**Four-rotor payload drone for survey work**

**Who needs it and why**
- Survey and inspection crews who carry cameras and sensors over sites for an hour or more, often with one person on the job.
- We are a specialist maker and sell through dealers, who stock spares and do the repairs.
- Volume: 100 a year.

**Flight**
- Payload up to 3 kg.
- At most 7.5 kg ready to fly, with battery, without payload.
- 80 minutes of hover without payload, at a mean draw of 530 W.
- 22.2 V battery, to suit the dealers' chargers.

**Payload**
- Hangs under the body, in a clear space 200 mm wide and 250 mm high.
- Gets 40 W at battery voltage, control and a video link through one sealed connector.

**Transport and field use**
- Packed, no single item is larger than 850 × 850 × 600 mm.
- One person sets it up, changes the battery and swaps a damaged rotor unit by hand, without tools.
- It must not be possible to set it up unnoticed with a rotor turning the wrong way.
- No aerials or cables outside that can snag or snap.

**Environment**
- Outdoors, in rain and dust: IP45.
- Survives a drop of 0.15 m onto its landing gear at full load, on any floor, with nothing bent.

**Cost**
- A working tool in the middle of its market. Cost matters, but flight time and repair matter more. Tooling has to make sense at this volume.

**Design reasoning**

**Eighty minutes sets the propellers**

Flight time comes first, because it fixes the size of everything else. At about 7.7 kg each of four rotors lifts 18.9 N. With 760 mm propellers the air below moves at √(18.9 / (2 × 1.2 × 0.454)) = 4.2 m/s, so the ideal power is 4 × 18.9 × 4.2, about 315 W. I expect a little over half of the battery's power to reach the air, which makes 600 W. Propellers of 610 mm would pack more easily, but power rises as the diameter falls: about 750 W, and 57 minutes from the same battery. I take the 760s.

They settle the layout. With the rotors on a 1,200 mm circle, neighbours stand 849 mm apart and the discs clear each other by 88 mm. On 1,100 mm only 18 mm would be left.

The battery is a six-cell pack of 710 Wh and 2.85 kg. At 600 W it lasts 71 minutes, not 80. Another 100 g of cells would buy about one minute, and I am already over the mass limit.

With 3 kg on board a rotor lifts 26.2 N. The direct-drive motors give 46 N at 1.8 N m, so loaded hover asks 1.8 × 26.2 / 46 = 1.03 N m of a lasting 1.1. Peak thrust is 1.75 times the loaded weight. That flies, with little to spare. Against gusts, which could drop it on someone, the trade wants twice the weight: motors of 2 × 26.2 = 52 N, and more for whatever weight the changes add. Their peak current rises from 25 A to at least 25 × (52 / 46)^1.5 = 30 A each, 120 A in all, which is the most that the supply plugs bear, so these must be stronger too.

**Getting it into the box**

Fixed arms make a square of 956 mm over the motors' fairings, before any propeller, so the arms must fold or come off. If they fold down, the propeller stands on edge, and its tips pass either the side of the box or the floor. It would have to come off too. I make the arms plug in, each keeping its motor, speed controller and propeller. A complete arm is then also a dealer's spare.

The joint is an aluminium spigot that enters its socket by 27 mm and carries the bending. A collar with an M46 × 1.5 thread draws its flange against the socket by hand. Gold-plated contacts inside pass power and throttle, and the live ones are sunk 1.5 mm. A key points up on two arms and down on the other two, following the rotor's hand. An arm in the wrong socket goes home only with its propeller underneath, which nobody overlooks.

**A skin that lets radio through, over a frame**

A laminated carbon shell could carry the arms itself and might well be lighter. But carbon blocks radio, so the aerials and satellite receiver would need windows or a mast, and every shell has to be laid up. I separate the two jobs. The skin is vacuum-formed ASA, 0.85 mm thick, in two halves joined in the arms' plane. The aerials stand inside it, and the receiver sits under a formed ASA lid.

The arms' load goes to a frame. Four carbon spars, 44 × 41 mm, run from the sockets into milled 6061 blocks. Full thrust puts 46 N × 0.463 m = 21 N m where a spar enters its block, only 10 MPa, so stiffness decides and not strength. Each block is screwed to a folded tray below and to the battery deck above. Those faces lie 47 mm apart, so at the screws, 495 mm from the rotor, 23 N m becomes a push and pull of about 480 N in two thin sheets. The tray's walls, screwed to the deck, close a box against twist.

I estimate the first frequency of this frame at 46 Hz, above the rotors' top speed of 2,500 rpm, or 41.7 Hz. The next ones probably lie between 49 and 60 Hz, and from empty to loaded hover the blades pass at about 53 to 63 Hz. A first sample must be shaken for that. As the ranges overlap, and stronger motors turn faster, the whole frame, spars and arm tubes included, must be stiffened until even its first frequency lies above the blades' 63 Hz, by a fifth because the 46 Hz is an estimate. That takes (1.2 × 63 / 46)² = 2.7 times the stiffness, and more with heavier motors.

At its outer end each 40 mm arm tube takes a 6061 mount, to which the motor is screwed. The cup round it is a blow-moulded ASA fairing. It is bonded to the tube and to two prongs on the mount, so that it cannot swing against the motor's bell. Rain and cooling air pass through it, over a potted controller on an aluminium cover.

**Landing without loading the belly**

Four separate legs would each bring their bending into the belly. Instead a left and a right leg are one hoop of 7075-T6 tube, 16 × 0.9 mm, and the moment passes across inside the tube. By its bending each leg springs at about 7.5 N/mm. A drop of 0.15 m at 10.7 kg on a floor without friction then sinks the body 36 mm and puts 270 N on each leg: 270 × 252 / 153 = 445 MPa against a yield of 500.

The hoops lie in channels under the belly. A windowed plate on four studs with wing nuts holds them up through rubber pads, and it carries the payload too. Pads alone would let the hoops turn: 50 N of drag at the skids asks about 16 N m of the two. So a brace on each side is pinned through both hoops, and the gear becomes one closed frame.

**What 100 a year allows**

One forming tool for each skin half and for the lid is reasonable; the forms widen toward the seam so that they draw. Most sheet parts are laser-cut and, where needed, bent, with no tooling. Sockets, spigots and collars are turned. Contact holders are printed in PA12. The cups and the leg-to-skid tees, 400 a year each, earn a blow mould and a wax die. Carbon tubes come cut to length, and drilled where needed.

**Wiring, water and hands**

The battery feeds a power module with a main switch, then a round distribution board. From there a pair runs through each spar to its arm. Two separate 5 V regulators feed the flight controller's two inputs. Both main pairs are twisted, to keep their field off the compass. A hollow seal lies under the lid, outside a raised coaming. The body breathes through a baffled, meshed vent, because the barometer needs outside pressure.

Assembly runs from the bottom up. The skin is joined first, and the tray goes in through the 260 mm hatch. Blocks, spars and boards follow, then the deck, lid, gear and arms. In the field the latch, battery straps, collars and wing nuts all work by hand. The boards lie under the deck, so reaching them is a dealer's job with a hex key.

**Check against the brief**

- Payload 3 kg: missed outdoors, as thrust is short against gusts. In calm air it isn't shown: the motors run at 94% of their lasting torque, on an estimated thrust. The stronger ones must have more lasting torque too; heating to be tested.
- Mass 7.5 kg: missed. The parts add up to 7.5 kg and the wiring brings it to about 7.7. That is the price of a skin that carries nothing.
- Hover of 80 minutes at 530 W: missed, at about 71 minutes and 600 W with the battery run flat, and less with a reserve for landing; to be confirmed in flight. Even without that reserve both misses need 0.6 kg less, as 600 × (7.1 / 7.7)^1.5 = 531 W, and on top of that whatever the stronger motors and the stiffer frame add. Does the buyer accept them, or pay for a carbon shell in place of skin and frame, if it proves light enough?
- Battery of 22.2 V: met.
- Payload space: met, with 306 mm of height under the studs' ends for the 250, and about 300 mm between the legs there for the 200.
- Payload supply: missed on a nearly empty battery, which at 3 V a cell gives only 18 V × 2 A = 36 W through the branch of 2 A. Branch and fuse must be raised to 2.5 A, for 45 W. Control and video are in the same M12 connector.
- Packed size: met. The body on its gear is 710 × 686 × 505 mm, and an arm with its propeller is 760 mm long.
- Set-up, battery and arm change by hand: met, as long as the payload stays on its plate; a different one is fixed with M3 screws.
- Wrong rotor direction: met by the keys.
- Nothing to snag: met by the craft itself, whose aerials and leads run inside. The payload's own cable runs outside from the belly's socket, and must be clipped to the plate. In the arms' own plane, though, the carbon tubes shade the aerials toward the sides; range to be tested.
- IP45: to be tested on the body. The motors miss it, as their windings are open to air and rain. The stronger ones must be rated IP45, and may run hotter.
- Drop of 0.15 m: not shown for any floor. A level landing passes by calculation, 445 of 500 MPa on the slipperiest floor at 10.7 kg, but a leg that takes an eighth more than its quarter of the load bends. Uneven landings must be worked out, with the heavier motors and frame, and the hoops' tube strengthened to suit; then to be tested, also with one leg touching first.
- Cost: not costed; parts, tooling and assembly must be priced against the middle of the market.

**Short of thrust, and too heavy**

The model that follows still lacks these changes. It can't be released before motors, supply plugs, payload branch and frame are changed, the hoops are settled and the buyer has answered.

design.py (build123d, millimetres) builds the pieces and their assembly, and ends with product, the parts list, where each made piece names the folder of its shop programs. Its other words: bodies: what moves as one, the first standing still; joins: how the copies of a body hold; joints: a tree, each at 0 in the pose drawn; after: joints that move first; holds_by: the pair that keeps a setting, or hand, or load; cables: drawn only; order: each copy with the way it comes from, and how far; show: about six seconds of the product at work; comes_out: pulls right out; slings: cloth or cord fast to two bodies; carries: the load of its use; yearly: how many are made in a year; spec: the ratings, loads, sizes and flows of such a product; drives: what moves each axis; tools: tool points with their payload; balances: it walks, flies, swims or balances. Part 1 of 4:

FILE: design.py
"""Survey quadcopter: a round shell with a domed lid, four plug-in arms and a skid gear."""

import functools
import math

from build123d import *


# ---------------------------------------------------------------- layout
# Heights of the body's pieces count from the plane of the arms. The nose points to -y.
WHEELBASE = 1200
ARM_R = WHEELBASE / 2
ARM_Z = 382  # the arms' plane above the floor
ARM_ANGLES = (-135, -45, 45, 135)  # two red arms in front, two white ones behind
BLADE_ANGLES = (-44, 45, -43, 51)
HANDS = (-1, 1, -1, 1)  # 1 turns anticlockwise; two propellers are mirrored, so that the torques cancel
CLOSE_M2_5, CLEAR_M3, CLEAR_M4 = 2.7, 3.4, 4.5
CLINCH_HOLES = {3: 4.2, 4: 5.4}  # for self-clinching nuts and standoffs
BUTTON_HEADS = {2.5: (4.7, 1.4, 1.5), 3: (5.7, 1.65, 2), 4: (7.6, 2.2, 2.5)}  # ISO 7380: across, high, key
GLUE_LINE = 0.2  # round printed pieces, in raw tube bores, and in the shell's seam

# ---------------------------------------------------------------- shell
# ASA hardly swells; 35 K of warmth add 0.3% to it, and it has room for that at the lid's ring, the gear studs and the stubs' ends.
WALL = 0.85
SEAM_TAPE_W, SEAM_TAPE_T = 12, 0.3
BELLY, LEDGE = -51, 49.5
SIDE = [(160.5, LEDGE), (173, 29.5), (180, 13), (182, 0), (176, -18), (159, -35), (135, -46.5), (110, BELLY)]  # radius, height
SIDE_HEADINGS = (-52, -62, -75, -90, -123, -146, -162, -180)
STUB_D, STUB_END, STUB_BLEND = 47, 326, 14
STUB = [(140, 30.5), (200, 30.5), (232, 29.5), (262, 26.3), (290, STUB_D / 2)]  # along the arm, radius
STUB_HEADINGS = (0, 0, -4, -7, 0)
STUB_CAP = 8  # the stubs are formed shut, and this much is cut off
STUB_GAP, STUB_SCREW_HOLE = 1, 6.5  # between the skin and the socket's flange, and round the heads of its screws; sealant fills both
HATCH_R, COAMING_R, COAMING_FOOT_R, COAMING_TOP = 130, 132.5, 133.2, 58  # the coaming stands 4 inside the lid's ring, as a second bar to water
FORM_R = 2  # the corners of ledge and coaming
FLOOR = BELLY + WALL
LATCH_SEAT = (90, 18, 1)  # flat seat: angle in plan, distance down from the ledge, depth
BUTTON_SEATS = ((77, 22, 0.7), (103, 22, 0.7))
VENT_AT, VENT_D, PAYLOAD_SOCKET_AT, PAYLOAD_SOCKET_HOLE = (-14, 92), 12, (14, 92), 16.2  # in the belly; M12 A-coded socket, M16 in the panel
VENT_BORE, VENT_PORT_D, VENT_PORT_Z = 6, 2.5, 2  # four ports in the breather's head
PANEL_HOLE, BUTTON_TRAVEL = 12.2, 1.5  # for M12 buttons and vent
# One aerial stands in the nose and one in the tail, outside the frame and below the battery, so that one of them always sees the ground
AERIAL_ANGLES, AERIAL_DOWN, AERIAL_SIZE = (-90, 90), 76, (60, 16, 0.9)  # angles in plan, distance down from the ledge

# ---------------------------------------------------------------- lid
DOME_R, CROWN, SEAM, LID_R = 212, 123, 50.5, 159.5
DOME_Z = CROWN - DOME_R
LID_WALL = 1
LID_INNER = DOME_R - LID_WALL
HINGE_Y, HINGE_L, HINGE_LEAF, HINGE_T, KNUCKLE, HINGE_PIN = -158.5, 30, 14.5, 1.6, 4, 2  # sunk in the seam
HINGE_STUDS, HINGE_STUD_L = [(-10, 11), (10, 11)], 5  # M3; along the pin, from the pin
HINGE_Z, RING_Z = LEDGE + KNUCKLE / 2, LEDGE + KNUCKLE
HINGE_NOTCH, NOTCH_R = HINGE_L + 3, 2
HINGE_HOLES = [(x, HINGE_Y + y) for x, y in HINGE_STUDS]
LID_OPEN = 105  # here the two tethers, one on each side so that they don't wring the hinge, are taut
RING_BORE_R, RING_T, RING_LAND = 137, 0.8, 0.2
RING_R = math.sqrt(LID_INNER**2 - (RING_Z + RING_LAND - DOME_Z) ** 2)
NOTCH_END_R = RING_R - (RING_T - RING_LAND) / 2  # the hinge's notch ends on the ring's bevel, so that the bond shuts the lid there too
GASKET_T, GASKET_W = 6, 7  # a hollow sponge profile with a wall of 0.8, squeezed by a third with 25 N a metre
LATCH_W, LATCH_T, LATCH_PIVOT, LATCH_TOP, LATCH_RIVETS = 15, 0.8, 5, 8.8, (-6.5, -17)  # draw latch 40 x 15
BAIL_WIRE, BAIL_PIVOT, BAIL_L = 1.8, (-8, 0, 3.4), 27
RIVET_D, RIVET_HOLE = 2.5, 2.7
KEEPER_SCREWS, KEEPER_HOLE = [(8, -4.25), (8, 4.25)], 4  # the lid's wide holes let the keeper be set by 0.75 each way
KEEPER_BED = 0.05  # sealant under the keeper
KEEPER_WASHER, KEEPER_GRIP = (2.7, 8, 0.8), KEEPER_BED + LID_WALL + 0.15  # the washers' edges bear in the hollow of the dome
PUCK_D, PUCK_H, PUCK_Z, BRACKET_WALL = 50, 14, 101, 1.2  # satellite receiver and compass
FINGER_W, FINGER_BARB = 10, 0.6
CLIP_ANGLE, CLIP_TILT, CLIP_BASE, CLIP_EYE = -99, 33, (10, 12, 1.9), (5.6, 3.2)  # holds the receiver's lead
ANCHOR_TILT, ANCHOR_FOOT, ANCHOR_LUG, ANCHOR_EYE = 38, 24, (10, 4), (3.5, 7)  # for a tether; the eye's diameter and depth
CORD_D, CORD_LOOPS, CORD_HOLE, CORD_WEB = 1.5, (3.8, 2.3), 2.5, 3.2
TETHER_X, TETHER_Y, TETHER_LOW = (124, 138), 18, -33  # its bight hangs beside the frame, and makes it 272 long from eye to eye

# ---------------------------------------------------------------- landing gear
LEG_D, LEG_WALL, LEG_Y, LEG_Z, LEG_LEAN = 16, 0.9, 62, -45, 4.5
LEG_KNEE, KNEE_R, KNEE, THIGH, BOW_R, BOW = 80, 130, 35, 24, 350, 42  # the knee is as tight as 7075 bends
CHANNEL_W, CHANNEL_DRAFT, CHANNEL_R, CHANNEL_EDGE = 17, 6, 5, 4
CHANNEL_TOP = LEG_Z + LEG_D / 2
STUD_X, STUD_Y, STUD_L = 84, 42, 45  # beside the hoops
STUD_PAD_W, STUD_PAD_T, STUD_SPACER, STUD_HOLE = 13, 4, (4, 7, 19), 10  # the spacer is the belly plate's seat; a grommet seals it in the skin
STUDS = [(sx * STUD_X, sy * STUD_Y) for sx in (1, -1) for sy in (1, -1)]
BELLY_PLATE_R, BELLY_PLATE_T, BELLY_RIM, BEAM_W = 113, 2, 5, 14
BELLY_PLATE_Z = CHANNEL_TOP + WALL - STUD_SPACER[2] - BELLY_PLATE_T
LEG_PAD_X, LEG_PAD = 79, (14, 10, 2.5)  # rubber between plate and hoop, squeezed by a seventh
PAYLOAD_X = 68  # four M3 for the gimbal, next to the studs that carry it
PAYLOAD_HOLES = [(sx * PAYLOAD_X, sy * STUD_Y) for sx in (1, -1) for sy in (1, -1)]
SKID_D, SKID_WALL, SKID_L, SKID_CAP = 12, 1, 706, 2
TEE_D, TEE_L, TEE_NECK, TEE_PLUG = 16, 22, 15, 18
TEE_PLUG_D, TEE_BORE, TEE_LEAD = LEG_D - 2 * LEG_WALL - 2 * GLUE_LINE, SKID_D + 0.3, 0.4  # plug and bore are bonded as cast
TEE_HOLLOW, TEE_DRAFT = 10.8, 4.5  # at the plug's end; it tapers by more than the branch leans, so that its core draws square to the skid
SKID_RING = (SKID_D - 0.5, 19, 4)  # a rubber buffer, stretched over the skid on each side of a tee; the gear stands on these
SKID_Z = SKID_RING[1] / 2
LEG_SLOPE = math.radians(KNEE + BOW)
LEG_DROP = (ARM_Z + LEG_Z - SKID_Z) / math.cos(math.radians(LEG_LEAN))
BOW_END = (LEG_KNEE + (KNEE_R - BOW_R) * math.sin(math.radians(KNEE)) + THIGH * math.cos(math.radians(KNEE)) + BOW_R * math.sin(LEG_SLOPE),
           KNEE_R + (BOW_R - KNEE_R) * math.cos(math.radians(KNEE)) + THIGH * math.sin(math.radians(KNEE)) - BOW_R * math.cos(LEG_SLOPE))
SHIN = (LEG_DROP - BOW_END[1]) / math.sin(LEG_SLOPE) - TEE_NECK
SKID_X = BOW_END[0] + (SHIN + TEE_NECK) * math.cos(LEG_SLOPE)
TEE_Y = LEG_Y + LEG_DROP * math.sin(math.radians(LEG_LEAN))
TEE_SKEW = math.degrees(math.asin(math.sin(LEG_SLOPE) * math.sin(math.radians(LEG_LEAN))))
# Close under the belly, a brace on each side is pinned through both walls of both hoops: neither can turn in its channel, and the gear is one closed frame
BRACE_X, BRACE_D, BRACE_BORE, BRACE_L, BRACE_HOLE = 134, 8, 4, 143, 7  # it stays clear of the skin as the knees spring up
BRACE_DROP = KNEE_R - math.sqrt(KNEE_R**2 - (BRACE_X - LEG_KNEE) ** 2)
BRACE_Y, BRACE_Z = LEG_Y + BRACE_DROP * math.sin(math.radians(LEG_LEAN)), LEG_Z - BRACE_DROP * math.cos(math.radians(LEG_LEAN))
BRACE_PIN, BRACE_SPAN = BRACE_HOLE - 0.1, 2 * (BRACE_Y - LEG_D / 2 - GLUE_LINE)  # its two ends, and the length between their shoulders
BRACE_HOLES = [Pos(side * BRACE_X, -BRACE_DROP) * Rot(-LEG_LEAN, 0, 0) for side in (1, -1)]  # in a hoop: along the skids, through the neutral line of its bending

# ---------------------------------------------------------------- frame
# A motor lifts 1 mm at full thrust. The frame's first mode, its twist at 46 Hz, lies above the rotors' top speed of 41.7 turns a second,
# and below the 53 blades a second that pass in the lightest hover.
TRAY_Z, TRAY_T = CHANNEL_TOP + WALL + STUD_PAD_T, 1
TRAY = TRAY_Z + TRAY_T
TRAY_HALF, TRAY_REACH, TRAY_SIDE, FLANGE_R = 106, 92, 116, 6  # to the outside of a wall and to the edge of its flange, which points inward; a wall's length
TRAY_WINDOW, TRAY_WINDOW_FROM = (54, 98), (54, 54, 83, 73)  # a triangle's tip and base; where each begins, from +x round, to spare the boards' posts
WALL_HOLE, WALL_HOLE_PITCH = 25, 34
FLANGE_SCREW = (99, 52)  # beside the battery
DECK_Z, DECK_T = 16, 1.2
DECK = DECK_Z + DECK_T
WALL_HOLE_Z = (TRAY_Z + DECK_Z) / 2
DECK_WINDOW, DECK_TONGUE = (48, 90), (56, 10)  # a triangle's tip and base; the tongue carries the power module
SPAR_D, SPAR_WALL, SPAR_PLAY, SPAR_PIN_HOLE = 44, 1.5, 0.1, 3.05
BLOCK_AT, BLOCK_L, BLOCK_D, BLOCK_LIP, BLOCK_WEB, BLOCK_EYE, BLOCK_FILLET = 111, 26, 46.8, 1.5, 2.5, 30, 3
BLOCK_BACK, BLOCK_CHEEK, BLOCK_WAIST = 10.5, 1.5, -2  # a rim behind the web joins foot and ears; under the waist it narrows to the foot
RIB_X, RIB_T, FOOT_W, FOOT_T, EAR_W, EAR_T = 11, 2.5, 32, 3.5, 9, 5
FOOT_R, FOOT_Y, EAR_R, EAR_Y = 105, 9, 105.5, 20  # the screws: from the middle, and across; a driver passes between the ears to the foot
EAR_END = EAR_Y + EAR_W / 2
DECK_NOTCH = (BLOCK_AT - 0.5, 2 * EAR_END + 1)  # from the middle, and across
SPAR_AT = BLOCK_AT + BLOCK_LIP
SPAR_PIN, SPAR_PIN_L = BLOCK_L / 2, 6  # from the block's web
SEALANT_L = 30  # between spar and stub
BUNG_AT, BUNG = 132, (SPAR_D - 2 * SPAR_WALL + 1, 11, 6)  # foam, holding the arm's leads: outside, hole, thickness

# ---------------------------------------------------------------- inside the body
BATTERY, BATTERY_PAD_T, FOAM_T, FOAM_SQUEEZE = (210, 95, 68), 2, 4, 0.25
BATTERY_Z = DECK + BATTERY_PAD_T * (1 - FOAM_SQUEEZE)
STOP_X, STOP_W, STOP_H = BATTERY[0] / 2 + FOAM_T * (1 - FOAM_SQUEEZE), 44, 26  # the deck's two upturned ends
STOP_PAD, STOP_PAD_Z = (40, 14), 28
STRAP_X, STRAP_W, STRAP_T = 55, 20, 1.2
PAD_SIZE = (36, 54, 3)  # foam under the flight controller and the radio
CONTROLLER_AT, CONTROLLER = (0, 36), (48, 58, 17)
RADIO_AT, RADIO, AERIAL_SOCKETS = (54, 16), (48, 68, 21), (-18, 18)
UNIT_Z = TRAY + PAD_SIZE[2]
# Each voltage has a plug that fits no other's socket.
PLUG, LOGIC_PLUG, RADIO_PLUG = (6.5, 9, 4.5), (5.5, 9, 6), (10, 9, 5.2)  # signals, 5 V, and the radio's 22.2 V
PLUG_IN, PLUG_PITCH, PLUG_Z = 5, 7.5, 7
PLUG_GRIP = 0.02  # every plug is this much tight in its socket
MODULE_AT, MODULE, MODULE_PORT_X = (0, -104), (66, 30, 14), 18
MAIN_PLUG, MAIN_PLUG_IN, MAIN_PITCH = (26, 21, 10), 10, 11
FLOOR_CLIPS = [(-WALL_HOLE_PITCH, -62), (WALL_HOLE_PITCH, -62)]
BOARD_T = 1.6
HUB_AT, HUB_D, HUB_PATTERN, HUB_POST_H, BOARD_HOLE = (0, -52), 72, 30.5, 15, 3.2  # the distribution board
HUB_Z = TRAY_Z + HUB_POST_H
HUB_HOLES = [(sx * HUB_PATTERN / 2, sy * HUB_PATTERN / 2) for sx in (1, -1) for sy in (1, -1)]
HUB_INLETS, INLET_HOLE = [(7, -27), (-7, -27)], 4.4  # plus, minus
XT60_ANGLES, XT60_R, XT60, XT60_PITCH = (201, -21, 21, 159), 28, (15.5, 15.5, 8.2), 7.2  # one for each arm
XT60_LEG, XT60_HOLE = 2.15, 2.7  # its legs stand this far behind its body
HUB_PLUGS = [(-5, 30), (5, 30), (-5, 22), (5, 22)]  # regulator 1, radio, regulator 2, payload
XH_PLUG, XH_PITCH, PH_PLUG, PH_PITCH = (7.4, 5.8, 9.8), 2.5, (5.9, 4.5, 8), 2  # for 22.2 V, and for 5 V
REGULATOR, REGULATOR_AT, REGULATOR_POST_H = (52, 30), [(-54, -2), (-54, 32)], 10
REGULATOR_HOLES, REGULATOR_PLUGS = [(-21.5, 10.5), (21.5, -10.5)], [(-20.5, -5), (20.5, 5)]  # plugs: in, out
REGULATOR_Z = TRAY_Z + REGULATOR_POST_H
HUB_POSTS = [(HUB_AT[0] + x, HUB_AT[1] + y) for x, y in HUB_HOLES]
REGULATOR_POSTS = [(u + x, v + y) for u, v in REGULATOR_AT for x, y in REGULATOR_HOLES]

# ---------------------------------------------------------------- arm joint
THREAD_D, THREAD_PITCH, RELIEF_D, RELIEF_L = 46, 1.5, 43.6, 3  # M46 x 1.5
SOCKET_D, SOCKET_L, SOCKET_BORE, SOCKET_NOSE = SPAR_D - 2 * SPAR_WALL - 2 * GLUE_LINE, 23, 38, 15
MOUTH_D, MOUTH_L, MOUTH_LEAD = 39, 10.5, 1.9  # the O-ring passes the key slot untouched, and enters the bore up a ramp of 15 degrees
SOCKET_FLANGE_D, SOCKET_FLANGE_T = 51, 2
SOCKET_BAND_D, SOCKET_BAND = 35, (-14, -20)  # a thick band behind the spigot's bore takes the screws, whose tips stay inside it
STUB_SCREW, CLOCK_PIN_TURN = sum(SOCKET_BAND) / 2, 45  # from the stub's end; the pin stands between two screws
MOUTH = STUB_END + SOCKET_NOSE
TUBE_D, TUBE_WALL = 40, 1
SPIGOT_D, SPIGOT_L, SPIGOT_BORE, SPIGOT_RECESS, SPIGOT_MOUTH = SOCKET_BORE - 0.06, 27, 32.6, 34, (35.6, -18.5)
PILOT_D, PILOT_L, SLEEVE_BORE, SLEEVE_FLOOR = MOUTH_D - 0.06, 10, 34.6, -4
SPIGOT_FLANGE_D, SPIGOT_FLANGE_T, SLEEVE_D, SLEEVE_END = 43.5, 3, TUBE_D - 2 * TUBE_WALL - 2 * GLUE_LINE, 25
SPIGOT_STEP, TUBE_SCREW = -10, 20  # from its flange: the floor of the recess in its nose, and the four screws that pin the tube
SPIGOT_RING, ORING_AT, ORING_GROOVE_D, ORING_GROOVE_W = (35, 1.5), -16, 35.6, 2.1  # squeezed by 20%
COLLAR_RING, COLLAR_RING_AT = (43, 2), 3.9  # in the thread's relief; squeezed by 20%, it keeps the collar from shaking loose
KEY_AT, KEY_D, KEY_L, KEY_HOLE, KEY_TOP, KEY_SLOT_W, KEY_SLOT_L = -7.5, 3, 8, 2.98, 21.7, 3.1, 9.6
CLOCK_PIN_TOP = SOCKET_D / 2 - 0.1
COLLAR_D, COLLAR_L, COLLAR_LIP, COLLAR_BORE, COLLAR_RELIEF_D, COLLAR_THREAD = 53, 18.5, 3, 40.6, 46.8, (2.5, 11)
COLLAR_AT = MOUTH + SPIGOT_FLANGE_T + COLLAR_LIP - COLLAR_L
COLLAR_BACK = 7.5 * 360  # off its thread, and just short of the heads of the tube's screws
FLUTES, FLUTE_D, FLUTE_DEPTH, FLUTE_AT, FLUTE_L = 18, 12, 1.6, 5, 10  # scallops between two plain bands
EDGE_BREAK = 0.5
POWER_PINS, SIGNAL_PINS = [(5.5, 0), (-5.5, 0)], [(0, 8), (0, -8)]
POWER_CONTACT, SIGNAL_CONTACT = (5.5, 4), (3, 2)  # body and pin of the gold-plated bullet contacts
INSERT_WALL, INSERT_DISC, INSERT_SKIRT = 1.2, 1.5, 6
SOCKET_INSERT_AT, SOCKET_INSERT_L = SOCKET_BAND[0], 11.5
PLUG_INSERT_T, CONTACT_L, CONTACT_SINK, PIN_L = 7, 21, 1.5, 9
CONTACT_AT = SOCKET_INSERT_AT + SOCKET_INSERT_L - CONTACT_SINK - CONTACT_L
BREATHER_AT, BREATHER_D = (6, 7.5), 2.5  # lets the air out as an arm is pushed home

# ---------------------------------------------------------------- motor cup and mount
CUP_WALL, NECK_BEAD = 0.9, (6, 8)  # the bead of adhesive in the neck: from the tube's end, and long
CUP_R, CUP_BULGE, CUP_TOP, CUP_BOTTOM, CUP_SLANT, CUP_EDGE, CUP_LIP, CUP_MOUTH = 53.5, 155, 32, -32, 4, 4, 2.5, 47
NECK_D, NECK_BORE, NECK_END, NECK_STEP, NECK_LIP, NECK_BLEND = 44, TUBE_D + 2 * GLUE_LINE, 88, 5, 0.9, 5
TUBE_AT, TUBE_STOP = MOUTH + SPIGOT_FLANGE_T, 52  # the tube ends this far from the rotor's axis
TUBE_L = ARM_R - TUBE_STOP - TUBE_AT
MOUNT_PLUG, MOUNT_BORE, BULKHEAD_T, MOUNT_TIP = 17, 35.2, 2, 17
TONGUE_TOP, TONGUE_T, TONGUE_KEEL, TONGUE_POCKET, POCKET_R = 11.5, 2, 1, 33, 4  # a channel, open below
PRONG_END, PRONG_GAP = 47, 30  # the tongue's sides run on to the cup's far wall and steady it: from the rotor's axis, and between them
PRONG_BEAD = (8, 14, 4)  # the adhesive round a prong's end: wide, high, and along the prong
TONGUE_HOLES = [(0, 18), (-23, 16), (-40, 12)]  # from the rotor's axis, and across
CROSS_PIN_AT, CROSS_PIN_HOLE = -11, 3.05  # from the tube's end; the pin sets the rotor upright, and the cup's neck covers it
GROMMET_Z, GROMMET_HOLE = -5, 22  # passes the supply plug
GROMMET_LEADS = [(3.2, 3.4), (-7.5, 0.9), (-3.2, 3.4), (7.5, 0.9)]  # place across the arm, and diameter
LEAD_X, LEAD_PITCH, LEAD_D = 22.5, 3.2, 2.6  # the motor's leads pass the tongue's tip
WEEP_X, WEEP_D = -45, 4  # on the cup's low side
COVER_R, COVER_T, COVER_RECESS, COVER_OPENING = 41, 0.8, 3.5, (58, 48, 7)
COVER_SLOT, COVER_SLOT_Y = (46, 8), 19  # rain and the motor's cooling air leave here
COVER_SCREWS, RIVET_NUT_HOLE, RIVET_NUT_HEAD = [(x, y) for x in (14, -14) for y in (34, -34)], 5, 0.8
COVER_Z = COVER_RECESS - RIVET_NUT_HEAD - COVER_T
ESC, ESC_SCREWS = (54, 26, 12), [(-18, 0), (18, 0)]
ESC_PLUG, ESC_PLUG_X, ESC_PLUG_IN, ESC_PLUG_PITCH = (10, 20, 8), 21.5, 4, 6  # one for the motor, one for supply and signal

# ---------------------------------------------------------------- motor and propeller
MOTOR_Z = TONGUE_TOP
BELL_R, BELL_BORE, BELL_RIM, MOTOR_H, SPOKES = 44.5, 43.5, 25, 28.5, 6
STATOR_R, STATOR_Z, STACK, SLOTS, MAGNETS = 40.5, 8, 10, 36, 42  # 8110 stator
MOTOR_PCD, PROP_PCD, PROP_BOSS = 32, 20, 10  # four M4 in the base, four M3 in the bell
BEARING, BEARING_Z = (15, 24, 5), (3, 15)  # 6802
PROP_HUB_T, PROP_PLATE_D, PROP_PLATE_T = 9, 30, 1.5
# radius, leading edge, trailing edge, thickness, blade angle, rise, how far the section has become an aerofoil
BLADE = [(0, 15, -15, 10, 0, 0, 0), (16, 15, -15, 10, 0, 0, 0), (32, 14, -14, 9, 4, 0, 0.2), (46, 14, -15, 8, 18, 1, 0.7), (62, 17, -25, 7, 26, 2, 1),
         (82, 21, -40, 6.4, 26, 3, 1), (105, 23, -50, 6, 22, 4, 1), (130, 22, -46, 5.5, 18, 6, 1), (160, 20, -36, 5, 15, 8, 1), (195, 18, -28, 4.4, 12, 10, 1),
         (235, 16, -23, 3.7, 10, 12, 1), (280, 13, -18, 3, 8.5, 14, 1), (325, 11, -13, 2.3, 7.5, 16, 1), (360, 9, -10, 1.8, 6.5, 17, 1), (380, 6, -6, 1.2, 6, 18, 1)]

UP = (Align.CENTER, Align.CENTER, Align.MIN)
DOWN = (Align.CENTER, Align.CENTER, Align.MAX)
ONWARD = (Align.MIN, Align.CENTER, Align.CENTER)


# ================================================================ shared outlines and places
def heading(degrees):
    return Vector(math.cos(math.radians(degrees)), math.sin(math.radians(degrees)))


def inset(points, headings, wall):
    """The points of a skin's outline, moved inward by wall, and the outline's directions there."""
    return [Vector(*p) + heading(a - 90) * wall for p, a in zip(points, headings)], [heading(a) for a in headings]


def seat_plane(angle, down, depth):
    """A flat seat on the shell's side: z points out of it, x up the slope."""
    side = Edge.make_spline(*inset(SIDE, SIDE_HEADINGS, 0))
    at, way, out = side.position_at(down / side.length), side.tangent_at(down / side.length), heading(angle)
    normal = out * -way.Y + Vector(0, 0, way.X)
    return Plane(out * at.X + Vector(0, 0, at.Y) - normal * depth, x_dir=out * -way.X - Vector(0, 0, way.Y), z_dir=normal)


def dome_plane(angle, tilt, radius=DOME_R):
    """The plane that touches the dome tilt degrees from its crown: z points out, x up the slope."""
    sin, cos = math.sin(math.radians(tilt)), math.cos(math.radians(tilt))
    normal = heading(angle) * sin + Vector(0, 0, cos)
    return Plane(Vector(0, 0, DOME_Z) + normal * radius, x_dir=heading(angle) * -cos + Vector(0, 0, sin), z_dir=normal)


def keeper_plane():
    """The keeper stands where its hook draws the shut bail taut."""
    low, high = 38, 50
    while high - low > 1e-4:
        plane = dome_plane(LATCH_SEAT[0], (low + high) / 2, DOME_R + KEEPER_BED)
        plane = Plane(plane.from_local_coords((-KEEPER_SCREWS[0][0], 0, 0)), x_dir=plane.x_dir, z_dir=plane.z_dir)
        span = plane.from_local_coords((BAIL_WIRE / 2, 0, BAIL_PIVOT[2])) - LATCH.from_local_coords(BAIL_PIVOT)
        low, high = ((low + high) / 2, high) if span.length > BAIL_L else (low, (low + high) / 2)
    return plane, math.degrees(math.asin(-span.normalized().dot(LATCH.z_dir)))


LATCH_FLAT = seat_plane(*LATCH_SEAT)
LATCH = Plane(LATCH_FLAT.from_local_coords((9, 0, 0)), x_dir=LATCH_FLAT.x_dir, z_dir=LATCH_FLAT.z_dir)
KEEPER, BAIL_DIP = keeper_plane()
BUTTONS = [seat_plane(*seat) for seat in BUTTON_SEATS]
ANCHOR = dome_plane(0, ANCHOR_TILT, LID_INNER)
CUP_FLOOR = Plane((0, 0, CUP_BOTTOM)).rotated((0, -CUP_SLANT, 0))


def radial(z, radius, count=4, start=0):
    """Places round the z axis whose own z points outward."""
    return [Rot(0, 0, start + k * 360 / count) * Pos(radius, 0, z) * Rot(0, 90, 0) for k in range(count)]


def turned(*outline):
    """A solid of revolution about z from its half section, as (radius, z)."""
    with BuildPart() as solid:
        with BuildSketch(Plane.XZ):
            Polygon(*outline, align=None)
        revolve(axis=Axis.Z)
    return solid.part


# ================================================================ shell and lid
def stub(wall):
    with BuildPart() as solid:
        with BuildSketch():
            with BuildLine():
                points, ways = inset(STUB, STUB_HEADINGS, wall)
                Spline(*points, tangents=ways)
                end = STUB_END + STUB_CAP - wall
                FilletPolyline(points[-1], (end, points[-1].Y), (end, 0), radius=STUB_CAP - 2 - wall)
                Polyline((end, 0), (points[0].X, 0), points[0])
            make_face()
        revolve(axis=Axis.X)
    return solid.part


def channel(wall):
    """The groove across the belly that takes a leg hoop, grown by wall."""
    depth, slope = 24, math.tan(math.radians(CHANNEL_DRAFT))
    half = CHANNEL_W / 2 + wall - slope * (LEG_D / 2 + wall)
    with BuildPart() as groove:
        with BuildSketch(Plane.YZ) as section:
            with Locations((0, CHANNEL_TOP + wall)):
                Polygon((-half - slope * depth, -depth), (half + slope * depth, -depth), (half, 0), (-half, 0), align=None)
            fillet(section.vertices().group_by(Axis.Y)[-1], CHANNEL_R + wall)
        extrude(amount=SIDE[3][0], both=True)
    return groove.part


def drum(wall):
    """The body without its stubs, seats and channels: its skin, or what lies wall under it."""
    with BuildPart() as solid:
        with BuildSketch(Plane.XZ) as section:
            with BuildLine():
                points, ways = inset(SIDE, SIDE_HEADINGS, wall)
                points[0] = Vector(SIDE[0][0] - wall / math.tan(math.radians(90 + SIDE_HEADINGS[0] / 2)), LEDGE - wall)
                Spline(*points, tangents=ways)
                top = COAMING_TOP - wall
                rim, foot = (COAMING_R - wall, top), (COAMING_FOOT_R - wall, LEDGE - wall)
                Polyline(points[-1], (0, BELLY + wall), (0, top), rim, foot, points[0])
            make_face()
            for corner, radius in ((rim, FORM_R - wall), (foot, FORM_R + wall), (points[0], FORM_R - wall)):
                fillet(section.vertices().sort_by_distance(corner)[0], radius)
        revolve(axis=Axis.Z)
    return solid.part


@functools.cache
def hull(wall):
    """The shut body as it is formed: its skin, or with wall the room inside."""
    with BuildPart() as solid:
        add(drum(wall))
        for seat in (LATCH_FLAT, *BUTTONS):
            with Locations(seat.offset(-wall)):
                Box(44, 44, 10, align=UP, mode=Mode.SUBTRACT)
        with PolarLocations(0, 4, ARM_ANGLES[0]):
            add(stub(wall))
        blends = solid.edges().filter_by(GeomType.BSPLINE).filter_by(lambda edge: math.hypot(edge.center().X, edge.center().Y) < 185)
        fillet(blends.filter_by(lambda edge: min(abs(edge.center().X), abs(edge.center().Y)) > 90), STUB_BLEND + wall)
        with Locations((0, LEG_Y), (0, -LEG_Y)):
            add(channel(wall), mode=Mode.SUBTRACT)
        underside = solid.faces().filter_by(GeomType.PLANE).group_by(Axis.Z)[0] + solid.faces().sort_by_distance((0, -SIDE[-2][0], SIDE[-2][1]))[:1]
        mouths = underside.edges().filter_by(GeomType.CIRCLE, reverse=True).filter_by_position(Axis.Z, BELLY - 1, CHANNEL_TOP + 2 * wall + 1)
        fillet(mouths.filter_by(lambda edge: abs(abs(edge.center().Y) - LEG_Y) < CHANNEL_W), CHANNEL_EDGE - wall)
    return solid.part


def shell_holes(side):
    """The holes in the upper (side 1) or lower (-1) half: the place on the skin, with z pointing out, and the diameter."""
    under, stubs = Rot(180, 0, 0), [Rot(0, 0, a) * Plane.YZ.offset(STUB_END).location for a in ARM_ANGLES]
    holes = [*[(end * place, STUB_SCREW_HOLE) for end in stubs for place in radial(STUB_SCREW, STUB_D / 2)],
             *[(Pos(x, y, BELLY) * under, STUD_HOLE) for x, y in STUDS],
             *[(Pos(x, y, LEDGE), CLEAR_M3) for x, y in HINGE_HOLES],
             *[(LATCH.location * Pos(x, 0), RIVET_HOLE) for x in LATCH_RIVETS],
             *[(seat.location, PANEL_HOLE) for seat in BUTTONS],
             (Pos(*VENT_AT, BELLY) * under, PANEL_HOLE), (Pos(*PAYLOAD_SOCKET_AT, BELLY) * under, PAYLOAD_SOCKET_HOLE)]
    return [(place, d) for place, d in holes if side * place.position.Z > -d / 2]


def half_hull(wall, side, beyond):
    """The hull's upper (side 1) or lower (-1) half, cut off this far beyond the seam."""
    return Solid(hull(wall).shell()).split(Plane.XY.offset(-side * beyond), Keep.TOP if side > 0 else Keep.BOTTOM)


def shell_half(side):
    skin, room = (half_hull(wall, side, -GLUE_LINE / 2).faces().sort_by(Axis.Z, reverse=side < 0) for wall in (0, WALL))
    with BuildPart() as shell:
        add(Solid(Shell([*skin[1:], *room[1:], *(skin[0] - room[0]).faces()])))  # skin and room meet at the seam
        with Locations((0, 0, LEDGE)):
            Cylinder(HATCH_R, COAMING_TOP, align=UP, mode=Mode.SUBTRACT)
        with PolarLocations(STUB_END - STUB_GAP, 4, ARM_ANGLES[0]):
            Box(2 * STUB_CAP, 2 * STUB_D, 2 * STUB_D, align=ONWARD, mode=Mode.SUBTRACT)
        for d in sorted({d for _, d in shell_holes(side)}):
            with Locations(*[place for place, size in shell_holes(side) if size == d]):
                Cylinder(d / 2, 6 * WALL, mode=Mode.SUBTRACT)
    return shell.part


def make_body_shell():
    return shell_half(-1)


def make_upper_shell():
    return shell_half(1)


def make_seam_tape():
    """Laid wet over the inside of the seam, from one stub's sealant to the next one's."""
    reach = STUB_END - SEALANT_L
    with BuildPart() as tape:
        Box(reach, reach, SEAM_TAPE_W, rotation=(0, 0, ARM_ANGLES[0]), align=(Align.MIN, Align.MIN, Align.CENTER))
        add(hull(WALL), mode=Mode.INTERSECT)
        add(hull(WALL + SEAM_TAPE_T), mode=Mode.SUBTRACT)
    return tape.part


def dome(radius, base):
    """The cap of a sphere about the dome's centre, above the height base."""
    with BuildPart() as cap:
        with BuildSketch(Plane.XZ):
            with BuildLine():
                rim = (math.sqrt(radius**2 - (base - DOME_Z) ** 2), base)
                RadiusArc((0, DOME_Z + radius), rim, radius)
                Polyline(rim, (0, base), (0, DOME_Z + radius))
            make_face()
        revolve(axis=Axis.Z)
    return cap.part


def lid_outline():
    """The lid's edge from above, with a notch for the hinge's knuckle"""
    with BuildSketch() as outline:
        Circle(LID_R)
        Rectangle(HINGE_NOTCH, LID_R, align=(Align.CENTER, Align.MAX), mode=Mode.SUBTRACT)
        Circle(NOTCH_END_R)
        fillet(outline.vertices().filter_by_position(Axis.Y, -NOTCH_END_R, -RING_BORE_R), NOTCH_R)
    return outline.sketch


def make_lid():
    with BuildPart() as lid:
        add(dome(DOME_R, SEAM))
        add(dome(LID_INNER, SEAM - 1), mode=Mode.SUBTRACT)
        extrude(lid_outline(), amount=CROWN + 1, mode=Mode.INTERSECT)
        with Locations(*[KEEPER.location * Pos(x, y) for x, y in KEEPER_SCREWS]):
            Cylinder(KEEPER_HOLE / 2, 6, mode=Mode.SUBTRACT)
    return lid.part


def make_lid_ring():
    """Keeps the lid's edge round, and so flat, and carries the hinge and the seal; its bevel lies against the dome all round."""
    with BuildPart() as ring:
        with BuildSketch():
            Circle(RING_R)
            Circle(RING_BORE_R, mode=Mode.SUBTRACT)
        extrude(amount=RING_T)
        chamfer(ring.edges().group_by(Axis.Z)[-1].sort_by(SortBy.RADIUS)[-1], RING_T - RING_LAND)
        with Locations(*HINGE_HOLES):
            Hole(CLEAR_M3 / 2)
    return ring.part


def make_lid_gasket():
    """A D-section as it is unsqueezed, its ends bonded; it hangs from z = 0 by its self-adhesive back. Its hollow isn't drawn"""
    with BuildPart() as gasket:
        with BuildSketch(Plane.XZ):
            with BuildLine():
                outer, flank = RING_BORE_R + GASKET_W, GASKET_W / 2 - GASKET_T
                Polyline((RING_BORE_R, flank), (RING_BORE_R, 0), (outer, 0), (outer, flank))
                ThreePointArc((outer, flank), (outer - GASKET_W / 2, -GASKET_T), (RING_BORE_R, flank))
            make_face()
        revolve(axis=Axis.Z)
    return gasket.part


def dome_skin(thickness):
    """A layer on the inside of the dome."""
    return dome(LID_INNER, SEAM) - dome(LID_INNER - thickness, SEAM - 1)


def make_receiver_bracket():
    """Bonded under the crown; the receiver is pushed up against its seat between four fingers, and pulls out downward."""
    inner, seat = PUCK_D / 2 + GLUE_LINE, PUCK_Z + PUCK_H
    barb, tip = PUCK_D / 2 - FINGER_BARB, PUCK_Z - 3
    with BuildPart() as fingers:
        with BuildSketch(Plane.XZ):
            Polygon((inner, CROWN), (inner, PUCK_Z), (barb, PUCK_Z), (barb, PUCK_Z - 0.6), (inner + 0.2, tip), (inner + BRACKET_WALL, tip), (inner + BRACKET_WALL, CROWN), align=None)
        revolve(axis=Axis.Z)
        with BuildSketch():
            with PolarLocations(0, 2, 45, 180):
                Rectangle(2 * PUCK_D, FINGER_W)
        extrude(amount=CROWN, mode=Mode.INTERSECT)
    with BuildPart() as bracket:
        add(dome_skin(BRACKET_WALL))
        with BuildSketch():
            Circle(inner + 7)
            Circle(inner - 9, mode=Mode.SUBTRACT)
        extrude(amount=CROWN, mode=Mode.INTERSECT)
        with BuildSketch(Plane.XY.offset(seat)):
            Circle(inner - 5)
            Circle(inner - 9, mode=Mode.SUBTRACT)
        extrude(amount=CROWN - seat)
        add(fingers.part)
        add(dome(LID_INNER, tip - 1), mode=Mode.INTERSECT)
    return bracket.part


def make_tether_anchor():
    """A foot that is bonded to the dome, which touches z = 0, and a lug for a tether."""
    (width, thickness), (eye, depth) = ANCHOR_LUG, ANCHOR_EYE
    with BuildPart() as anchor:
        with BuildSketch():
            RectangleRounded(ANCHOR_FOOT, ANCHOR_FOOT, 4)
        extrude(amount=-2 * BRACKET_WALL)
        with BuildSketch(Plane.XZ):
            with Locations((0, -depth)):
                Circle(width / 2)
            Rectangle(2 * width, 2 * BRACKET_WALL, align=(Align.CENTER, Align.MAX))
            make_hull()
            with Locations((0, -depth)):
                Circle(eye / 2, mode=Mode.SUBTRACT)
        extrude(amount=thickness / 2, both=True)
        with Locations((0, 0, -LID_INNER)):
            Sphere(LID_INNER, rotation=(90, 0, 0), mode=Mode.INTERSECT)
    return anchor.part


# ================================================================ frame and pads
def folded(thickness, *corners):
    """The section of a sheet whose middle runs through the corners; the inside radius of its bends is one thickness."""
    with BuildSketch() as section:
        with BuildLine():
            FilletPolyline(*corners, radius=1.5 * thickness)
        trace(line_width=thickness)
    return section.sketch


def all_round(x, y, start=0):
    """A point and its mirror image across the x axis, at each quarter turn from start."""
    return [tuple(Vector(x, side * y).rotate(Axis.Z, start + 90 * k))[:2] for k in range(4) for side in (-1, 1)]


FLANGE_SCREWS, EAR_SCREWS = all_round(*FLANGE_SCREW), all_round(EAR_R, EAR_Y, ARM_ANGLES[0])
# One screw of each foot stands over a hoop, and takes its thread in a stud pad; the other has a clinch nut.
PAD_SCREWS = [(sx * (FOOT_R + FOOT_Y) / math.sqrt(2), sy * (FOOT_R - FOOT_Y) / math.sqrt(2)) for sx in (1, -1) for sy in (1, -1)]
FOOT_SCREWS = [(y, x) for x, y in PAD_SCREWS]
STUD_PITCH = math.dist(STUDS[0], PAD_SCREWS[0])
TRAY_FLAT, STOP_FLAT = TRAY_HALF - 2 * TRAY_T, STOP_X - DECK_T  # where the bends begin


def window(tip, base, start):
    """Lies between two of the bands that run from corner to corner; toward +x, cut short at start."""
    with BuildSketch() as opening:
        Polygon((tip, 0), (base, tip - base), (base, base - tip), align=None)
        Rectangle(2 * start, 2 * base, mode=Mode.SUBTRACT)
        fillet(opening.vertices(), 3)
    return opening.sketch


def tray_floor():
    with BuildSketch() as floor:
        Polygon(*all_round(TRAY_FLAT, TRAY_SIDE / 2), align=None)
        for k, start in enumerate(TRAY_WINDOW_FROM):
            add(window(*TRAY_WINDOW, start), rotation=90 * k, mode=Mode.SUBTRACT)
        for places, d in ((STUDS + PAD_SCREWS, CLEAR_M4), (FOOT_SCREWS, CLINCH_HOLES[4]), (HUB_POSTS + REGULATOR_POSTS, CLINCH_HOLES[3])):
            with Locations(*places):
                Circle(d / 2, mode=Mode.SUBTRACT)
    return floor.sketch


def make_frame_tray():
    """Its floor ties the blocks' feet together; its four walls, screwed to the deck, make a box that doesn't twist."""
    middle, top = TRAY_HALF - TRAY_T / 2, DECK_Z - TRAY_Z
    with BuildPart() as wall:
        with BuildSketch(Plane.XZ):
            add(folded(TRAY_T, (TRAY_FLAT - 1, TRAY_T / 2), (middle, TRAY_T / 2), (middle, top - TRAY_T / 2), (TRAY_REACH, top - TRAY_T / 2)))
        extrude(amount=TRAY_SIDE / 2, both=True)
        fillet(wall.edges().filter_by(Axis.Z).group_by(Axis.X)[0], FLANGE_R)
        with Locations(*[Pos(middle, k * WALL_HOLE_PITCH, top / 2) * Rot(0, 90, 0) for k in (-1, 0, 1)]):
            Cylinder(WALL_HOLE / 2, 2 * TRAY_T, mode=Mode.SUBTRACT)
    with BuildPart() as tray:
        extrude(tray_floor(), amount=TRAY_T)
        with PolarLocations(0, 4):
            add(wall.part)
        with Locations(*[(x, y, top) for x, y in FLANGE_SCREWS]):
            Hole(CLINCH_HOLES[3] / 2, TRAY_T)
    return tray.part


def block_outlines():
    """Seen along the spar: the ring on its two ribs, the web, and the rim behind the web, with the foot and the ears."""
    def mirrored(*corners):
        return Polygon(*corners, *[(-x, y) for x, y in corners[::-1]], align=None, mode=Mode.PRIVATE)

    def on_ring(sketch):
        return [v for v in sketch.vertices() if abs(math.hypot(v.X, v.Y) - BLOCK_D / 2) < 0.01 and abs(v.Y) > 1]

    shield = mirrored((FOOT_W / 2, TRAY), (EAR_END, BLOCK_WAIST), (EAR_END, DECK_Z))
    with BuildSketch() as ring:
        Circle(BLOCK_D / 2)
        with GridLocations(2 * RIB_X, 0, 2, 1):
            Rectangle(RIB_T, -TRAY, align=(Align.CENTER, Align.MAX))
        fillet(on_ring(ring), BLOCK_FILLET)
    with BuildSketch() as web:
        Circle(BLOCK_D / 2)
        add(shield)
        fillet(on_ring(web), BLOCK_FILLET)
    inner, ear, lean = EAR_END - BLOCK_CHEEK, EAR_END - EAR_W, (EAR_END - FOOT_W / 2) / (BLOCK_WAIST - TRAY)
    with BuildSketch() as pocket:
        add(mirrored((FOOT_W / 2 - BLOCK_CHEEK + lean * FOOT_T, TRAY + FOOT_T), (inner, BLOCK_WAIST), (inner, DECK_Z - EAR_T), (ear, DECK_Z - EAR_T), (ear, BLOCK_D)))
        fillet([v for v in pocket.vertices() if v.Y <= BLOCK_WAIST or abs(v.X) > ear + 1], BLOCK_FILLET)
    return ring.sketch, web.sketch, shield - pocket.sketch

def make_spar_block():
    """Takes a spar's bending to the deck by its ears and to the tray by its foot. The spar runs along z, and y is up."""
    ring, web, rim = block_outlines()
    bore = SPAR_D / 2 + SPAR_PLAY
    with BuildPart() as block:
        extrude(ring, amount=BLOCK_L)
        extrude(web, amount=BLOCK_WEB)
        extrude(rim, amount=BLOCK_BACK, dir=(0, 0, -1))
        add(turned((0, 0), (BLOCK_EYE / 2, 0), (BLOCK_EYE / 2, BLOCK_LIP), (bore, BLOCK_LIP), (bore, BLOCK_L - EDGE_BREAK), (bore + EDGE_BREAK, BLOCK_L), (0, BLOCK_L)),
            mode=Mode.SUBTRACT)
        for place, d, depth in block_holes():
            with Locations(place):
                Cylinder(d / 2, depth, align=DOWN, mode=Mode.SUBTRACT)
    return block.part


def block_holes():
    """The place, with z pointing out, the diameter and the depth: two in the foot, the pin's, and two tapped M4 in the ears."""
    up, down = Rot(-90, 0, 0), Rot(90, 0, 0)
    return [*[(Pos(x, TRAY, FOOT_R - BLOCK_AT) * down, CLEAR_M4, FOOT_T) for x in (FOOT_Y, -FOOT_Y)],
            (Pos(0, BLOCK_D / 2, SPAR_PIN) * up, SPAR_PIN_HOLE, (BLOCK_D - SPAR_D) / 2 + 1),
            *[(Pos(x, DECK_Z, EAR_R - BLOCK_AT) * up, 4, EAR_T + BLOCK_FILLET) for x in (EAR_Y, -EAR_Y)]]


def make_stub_sealant():
    """Injected through the screws' holes, it beds the skin on the spar, lets it grow, and keeps rain out; z = 0 is the socket's flange."""
    screws = radial(STUB_SCREW, SPAR_D / 2)
    with BuildPart() as sealant:
        Cylinder(STUB_D / 2 - WALL, SEALANT_L, align=DOWN)
        Cylinder(STUB_D / 2, STUB_GAP, align=DOWN)
        with Locations(*screws):
            Cylinder(STUB_SCREW_HOLE / 2, STUB_D - SPAR_D)
        Cylinder(STUB_D / 2, SEALANT_L, align=DOWN, mode=Mode.INTERSECT)
        Hole(SPAR_D / 2)
        with Locations(*screws):
            Cylinder(BUTTON_HEADS[2.5][0] / 2, STUB_D - SPAR_D + 1, mode=Mode.SUBTRACT)
    return sealant.part


def make_lead_bung():
    with BuildPart() as bung:
        Cylinder(BUNG[0] / 2, BUNG[2], align=UP)
        Hole(BUNG[1] / 2)
    return bung.part


def make_stud_pad():
    """Lies on a channel's roof, where a hoop bears, and ties the stud at its origin to a block's foot."""
    with BuildPart() as pad:
        with BuildSketch():
            with Locations((STUD_PITCH / 2, 0)):
                SlotCenterToCenter(STUD_PITCH, STUD_PAD_W)
        extrude(amount=STUD_PAD_T)
        with Locations((0, 0), (STUD_PITCH, 0)):
            Hole(2)  # tapped M4
    return pad.part


def deck_plan():
    """The deck without its two upturned ends. Bands run from each block to the one across; the front window passes the power module's leads."""
    with BuildSketch() as plan:
        Polygon(*all_round(TRAY_HALF, TRAY_SIDE / 2), align=None)
        with PolarLocations(DECK_NOTCH[0], 4, ARM_ANGLES[0]):
            Rectangle(TRAY_HALF, DECK_NOTCH[1], align=ONWARD[:2], mode=Mode.SUBTRACT)
        with Locations((0, -TRAY_HALF)):
            RectangleRounded(DECK_TONGUE[0], 2 * DECK_TONGUE[1], 5)
        with PolarLocations(0, 4):
            add(window(*DECK_WINDOW, DECK_WINDOW[0]), mode=Mode.SUBTRACT)
        with GridLocations(2 * STRAP_X, BATTERY[1] + STRAP_T, 2, 2):
            SlotOverall(STRAP_W + 5, 4, mode=Mode.SUBTRACT)
        for places, d in ((EAR_SCREWS, CLEAR_M4), (FLANGE_SCREWS, CLEAR_M3)):
            with Locations(*places):
                Circle(d / 2, mode=Mode.SUBTRACT)
    return plan.sketch


def make_battery_deck():
    """Closes the frame's box; its upturned ends stop the battery, and each has an eye for one of the lid's tethers."""
    middle = STOP_X + DECK_T / 2
    with BuildPart() as stop:
        with BuildSketch(Plane.XZ):
            add(folded(DECK_T, (TRAY_HALF - DECK_T, DECK_T / 2), (middle, DECK_T / 2), (middle, STOP_H)))
        extrude(amount=STOP_W / 2, both=True)
        fillet(stop.edges().filter_by(Axis.X).group_by(Axis.Z)[-1], CORD_WEB)
        with Locations(Pos(middle, 0, STOP_H - CORD_WEB) * Rot(0, 90, 0)):
            Cylinder(CORD_HOLE / 2, 2 * DECK_T, mode=Mode.SUBTRACT)
    with BuildPart() as deck:
        extrude(deck_plan(), amount=DECK_T)
        with PolarLocations(0, 2):
            add(stop.part)
    return deck.part


def make_battery_pad():
    with BuildPart() as pad:
        with BuildSketch():
            RectangleRounded(BATTERY[0] - 2, BATTERY[1] - 2, 3)
        extrude(amount=BATTERY_PAD_T)
    return pad.part


def make_stop_pad():
    with BuildPart() as pad:
        with BuildSketch():
            RectangleRounded(*STOP_PAD, 3)
        extrude(amount=FOAM_T)
    return pad.part


def make_damping_pad():
    with BuildPart() as pad:
        with BuildSketch():
            RectangleRounded(*PAD_SIZE[:2], 3)
        extrude(amount=PAD_SIZE[2])
    return pad.part


def make_distribution_board():
    with BuildPart() as board:
        Cylinder(HUB_D / 2, BOARD_T, align=UP)
        with Locations(*HUB_HOLES):
            Hole(BOARD_HOLE / 2)
        with Locations(*HUB_INLETS):
            Hole(INLET_HOLE / 2)
        with Locations(*[Rot(0, 0, angle) * Pos(XT60_R - XT60_LEG, side * XT60_PITCH / 2) for angle in XT60_ANGLES for side in (1, -1)]):
            Hole(XT60_HOLE / 2)
    return board.part


def make_regulator_board():
    with BuildPart() as board:
        Box(*REGULATOR, BOARD_T, align=UP)
        with Locations(*REGULATOR_HOLES):
            Hole(BOARD_HOLE / 2)
    return board.part


# ================================================================ landing gear
def make_belly_plate():
    """Two beams take the payload to the studs; beside each stud a tab clamps a hoop into its channel."""
    tab = LEG_PAD_X - LEG_PAD[0] / 2
    with BuildPart() as plate:
        Cylinder(BELLY_PLATE_R, BELLY_PLATE_T, align=UP)
        with BuildSketch() as windows:
            Rectangle(2 * BELLY_PLATE_R, 2 * STUD_Y)
            Rectangle(2 * tab, 2 * BELLY_PLATE_R)
            Circle(BELLY_PLATE_R - BELLY_RIM, mode=Mode.INTERSECT)
            with GridLocations(0, 2 * STUD_Y, 1, 2):
                Rectangle(2 * BELLY_PLATE_R, BEAM_W, mode=Mode.SUBTRACT)
            fillet([v for v in windows.vertices() if abs(v.Y) > 1], 5)
        extrude(amount=BELLY_PLATE_T, mode=Mode.SUBTRACT)
        for places, d in ((STUDS, CLEAR_M4), (PAYLOAD_HOLES, CLINCH_HOLES[3])):
            with Locations(*places):
                Hole(d / 2)
    return plate.part


def make_leg_pad():
    with BuildPart() as pad:
        with BuildSketch():
            RectangleRounded(*LEG_PAD[:2], 2)
        extrude(amount=LEG_PAD[2])
    return pad.part


def make_leg():
    """The hoop lies in the XY plane; its middle runs along x, and -y is down."""
    with BuildPart() as leg:
        with BuildLine():
            top = Line((-LEG_KNEE, 0), (LEG_KNEE, 0))
            knee = JernArc(top @ 1, top % 1, KNEE_R, -KNEE)
            thigh = PolarLine(knee @ 1, THIGH, -KNEE)
            bow = JernArc(thigh @ 1, thigh % 1, BOW_R, -BOW)
            shin = PolarLine(bow @ 1, SHIN, -KNEE - BOW)
            mirror([knee, thigh, bow, shin], Plane.YZ)
        with BuildSketch(Plane(shin @ 1, z_dir=shin % 1)):
            Circle(LEG_D / 2)
            Circle(LEG_D / 2 - LEG_WALL, mode=Mode.SUBTRACT)
        sweep()
        with Locations(*BRACE_HOLES):
            Hole(BRACE_HOLE / 2)
    return leg.part


def make_leg_brace():
    """Each end is a cross pin through a hoop; the shoulders keep it captive between the two."""
    with BuildPart() as brace:
        Cylinder(BRACE_PIN / 2, BRACE_L)
        chamfer(brace.edges().filter_by(GeomType.CIRCLE), EDGE_BREAK)
        Cylinder(BRACE_D / 2, BRACE_SPAN)
        Hole(BRACE_BORE / 2)
    return brace.part


def tee_body():
    """The skid runs along x; the branch leans with the leg and plugs into it."""
    plug, top = TEE_PLUG_D / 2, TEE_NECK + TEE_PLUG
    with BuildPart() as tee:
        Cylinder(TEE_D / 2, TEE_L, rotation=(0, 90, 0))
        chamfer(tee.edges().filter_by(GeomType.CIRCLE), EDGE_BREAK)
        with Locations(Rot(0, TEE_SKEW, 0)):
            add(turned((0, 0), (plug, 0), (LEG_D / 2, TEE_NECK - 4), (LEG_D / 2, TEE_NECK), (plug, TEE_NECK), (plug, top - 1), (plug - EDGE_BREAK, top), (0, top)))
    return tee.part


def tee_hollow():
    """Runs through the branch into the skid's bore."""
    mouth, top = TEE_HOLLOW / 2, TEE_NECK + TEE_PLUG
    with BuildPart() as hollow:
        with Locations(Rot(0, TEE_SKEW, 0)):
            Cone(mouth - top * math.tan(math.radians(TEE_DRAFT)), mouth, top, align=UP)
    return hollow.part


def make_skid_tee():
    bore, end = TEE_BORE / 2, TEE_L / 2
    with BuildPart() as tee:
        add(tee_body())
        add(tee_hollow(), mode=Mode.SUBTRACT)
        with Locations(Rot(0, 90, 0)):
            add(turned((0, -end), (bore + TEE_LEAD, -end), (bore, TEE_LEAD - end), (bore, end - TEE_LEAD), (bore + TEE_LEAD, end), (0, end)), mode=Mode.SUBTRACT)
    return tee.part


# ================================================================ arm joint
# Half sections as (radius, z), from the outer end of the piece toward the body.
THREAD_LEAD = 1
SOCKET_FRONT = [(THREAD_D / 2 - THREAD_LEAD, SOCKET_NOSE), (THREAD_D / 2, SOCKET_NOSE - THREAD_LEAD), (THREAD_D / 2, SOCKET_FLANGE_T + RELIEF_L),
                (RELIEF_D / 2, SOCKET_FLANGE_T + RELIEF_L), (RELIEF_D / 2, SOCKET_FLANGE_T), (SOCKET_FLANGE_D / 2, SOCKET_FLANGE_T), (SOCKET_FLANGE_D / 2, 0)]
SOCKET_BACK = [(SOCKET_D / 2, 0), (SOCKET_D / 2, EDGE_BREAK - SOCKET_L), (SOCKET_D / 2 - EDGE_BREAK, -SOCKET_L)]
SOCKET_INSIDE = [(MOUTH_D / 2 + 0.6, SOCKET_NOSE), (MOUTH_D / 2, SOCKET_NOSE - 1.5), (MOUTH_D / 2, SOCKET_NOSE - MOUTH_L), (SOCKET_BORE / 2, SOCKET_NOSE - MOUTH_L - MOUTH_LEAD),
                 (SOCKET_BORE / 2, SOCKET_BAND[0]), (SOCKET_BAND_D / 2, SOCKET_BAND[0]), (SOCKET_BAND_D / 2, SOCKET_BAND[1]), (SOCKET_BORE / 2, SOCKET_BAND[1]),
                 (SOCKET_BORE / 2, -SOCKET_L)]
SPIGOT_BACK = [(SLEEVE_D / 2 - EDGE_BREAK, SLEEVE_END), (SLEEVE_D / 2, SLEEVE_END - EDGE_BREAK), (SLEEVE_D / 2, SPIGOT_FLANGE_T),
               (SPIGOT_FLANGE_D / 2, SPIGOT_FLANGE_T), (SPIGOT_FLANGE_D / 2, 0)]
ORING_GROOVE = (ORING_AT - ORING_GROOVE_W / 2, ORING_AT + ORING_GROOVE_W / 2)
SPIGOT_NOSE = [(PILOT_D / 2, 0), (PILOT_D / 2, -PILOT_L), (SPIGOT_D / 2, -PILOT_L - MOUTH_LEAD),
               (SPIGOT_D / 2, ORING_GROOVE[1]), (ORING_GROOVE_D / 2, ORING_GROOVE[1]), (ORING_GROOVE_D / 2, ORING_GROOVE[0]),
               (SPIGOT_D / 2, ORING_GROOVE[0]), (SPIGOT_D / 2, 1.5 - SPIGOT_L), (SPIGOT_D / 2 - EDGE_BREAK, -SPIGOT_L)]
SPIGOT_INSIDE = [(SLEEVE_BORE / 2 + EDGE_BREAK, SLEEVE_END), (SLEEVE_BORE / 2, SLEEVE_END - EDGE_BREAK), (SLEEVE_BORE / 2, SLEEVE_FLOOR), (SPIGOT_BORE / 2, SLEEVE_FLOOR - 1),
                 (SPIGOT_BORE / 2, SPIGOT_STEP), (SPIGOT_RECESS / 2, SPIGOT_STEP), (SPIGOT_RECESS / 2, SPIGOT_MOUTH[1] + 1),
                 (SPIGOT_MOUTH[0] / 2, SPIGOT_MOUTH[1]), (SPIGOT_MOUTH[0] / 2, -SPIGOT_L)]
COLLAR_OUTSIDE = [(COLLAR_D / 2 - 1.5, COLLAR_L), (COLLAR_D / 2, COLLAR_L - 1.5), (COLLAR_D / 2, EDGE_BREAK), (COLLAR_D / 2 - EDGE_BREAK, 0)]
COLLAR_INSIDE = [(COLLAR_BORE / 2, COLLAR_L), (COLLAR_BORE / 2, COLLAR_L - COLLAR_LIP), (COLLAR_RELIEF_D / 2, COLLAR_L - COLLAR_LIP), (COLLAR_RELIEF_D / 2, COLLAR_THREAD[1]),
                 (THREAD_D / 2, COLLAR_THREAD[1]), (THREAD_D / 2, COLLAR_THREAD[0]), (COLLAR_RELIEF_D / 2, COLLAR_THREAD[0]),
                 (COLLAR_RELIEF_D / 2, 0.7), (COLLAR_RELIEF_D / 2 + 0.4, 0)]
FLUTE_R = COLLAR_D / 2 + FLUTE_D / 2 - FLUTE_DEPTH
CLOCK_PIN = radial(STUB_SCREW, SOCKET_D / 2, 1, CLOCK_PIN_TURN)[0]


def make_arm_socket():
    """Bonded into a spar, and pinned by four screws whose heads seat on the spar; z = 0 is the spar's end."""
    with BuildPart() as socket:
        with BuildSketch(Plane.XZ):
            Polygon(*SOCKET_INSIDE, *(SOCKET_FRONT + SOCKET_BACK)[::-1], align=None)
        revolve(axis=Axis.Z)
        with Locations(*radial(STUB_SCREW, SOCKET_D / 2)):
            Hole(2.5 / 2, 6)  # tapped M2.5
        with Locations(CLOCK_PIN):
            Hole(KEY_HOLE / 2, 6)
        with BuildSketch(Plane.XZ.offset(-SOCKET_BAND_D / 2)):  # the spigot's key slides in here
            with Locations((0, SOCKET_NOSE)):
                SlotOverall(2 * KEY_SLOT_L, KEY_SLOT_W, rotation=90)
        extrude(amount=-12, mode=Mode.SUBTRACT)
    return socket.part


def make_arm_spigot():
    """Bonded and pinned into a tube; z = 0 is the face that the collar draws against the socket."""
    with BuildPart() as spigot:
        with BuildSketch(Plane.XZ):
            Polygon(*SPIGOT_INSIDE, *(SPIGOT_BACK + SPIGOT_NOSE)[::-1], align=None)
        revolve(axis=Axis.Z)
        with Locations(*radial(KEY_AT, PILOT_D / 2, 1, 90)):
            Hole(KEY_HOLE / 2, 6)
        with Locations(*radial(TUBE_SCREW, SLEEVE_D / 2)):
            Hole(2.5 / 2, 6)  # tapped M2.5
    return spigot.part


def make_arm_collar():
    with BuildPart() as collar:
        with BuildSketch(Plane.XZ):
            Polygon(*COLLAR_INSIDE, *COLLAR_OUTSIDE[::-1], align=None)
        revolve(axis=Axis.Z)
        with BuildSketch(Plane.XY.offset(FLUTE_AT)):
            with PolarLocations(FLUTE_R, FLUTES):
                Circle(FLUTE_D / 2)
        extrude(amount=FLUTE_L, mode=Mode.SUBTRACT)
    return collar.part
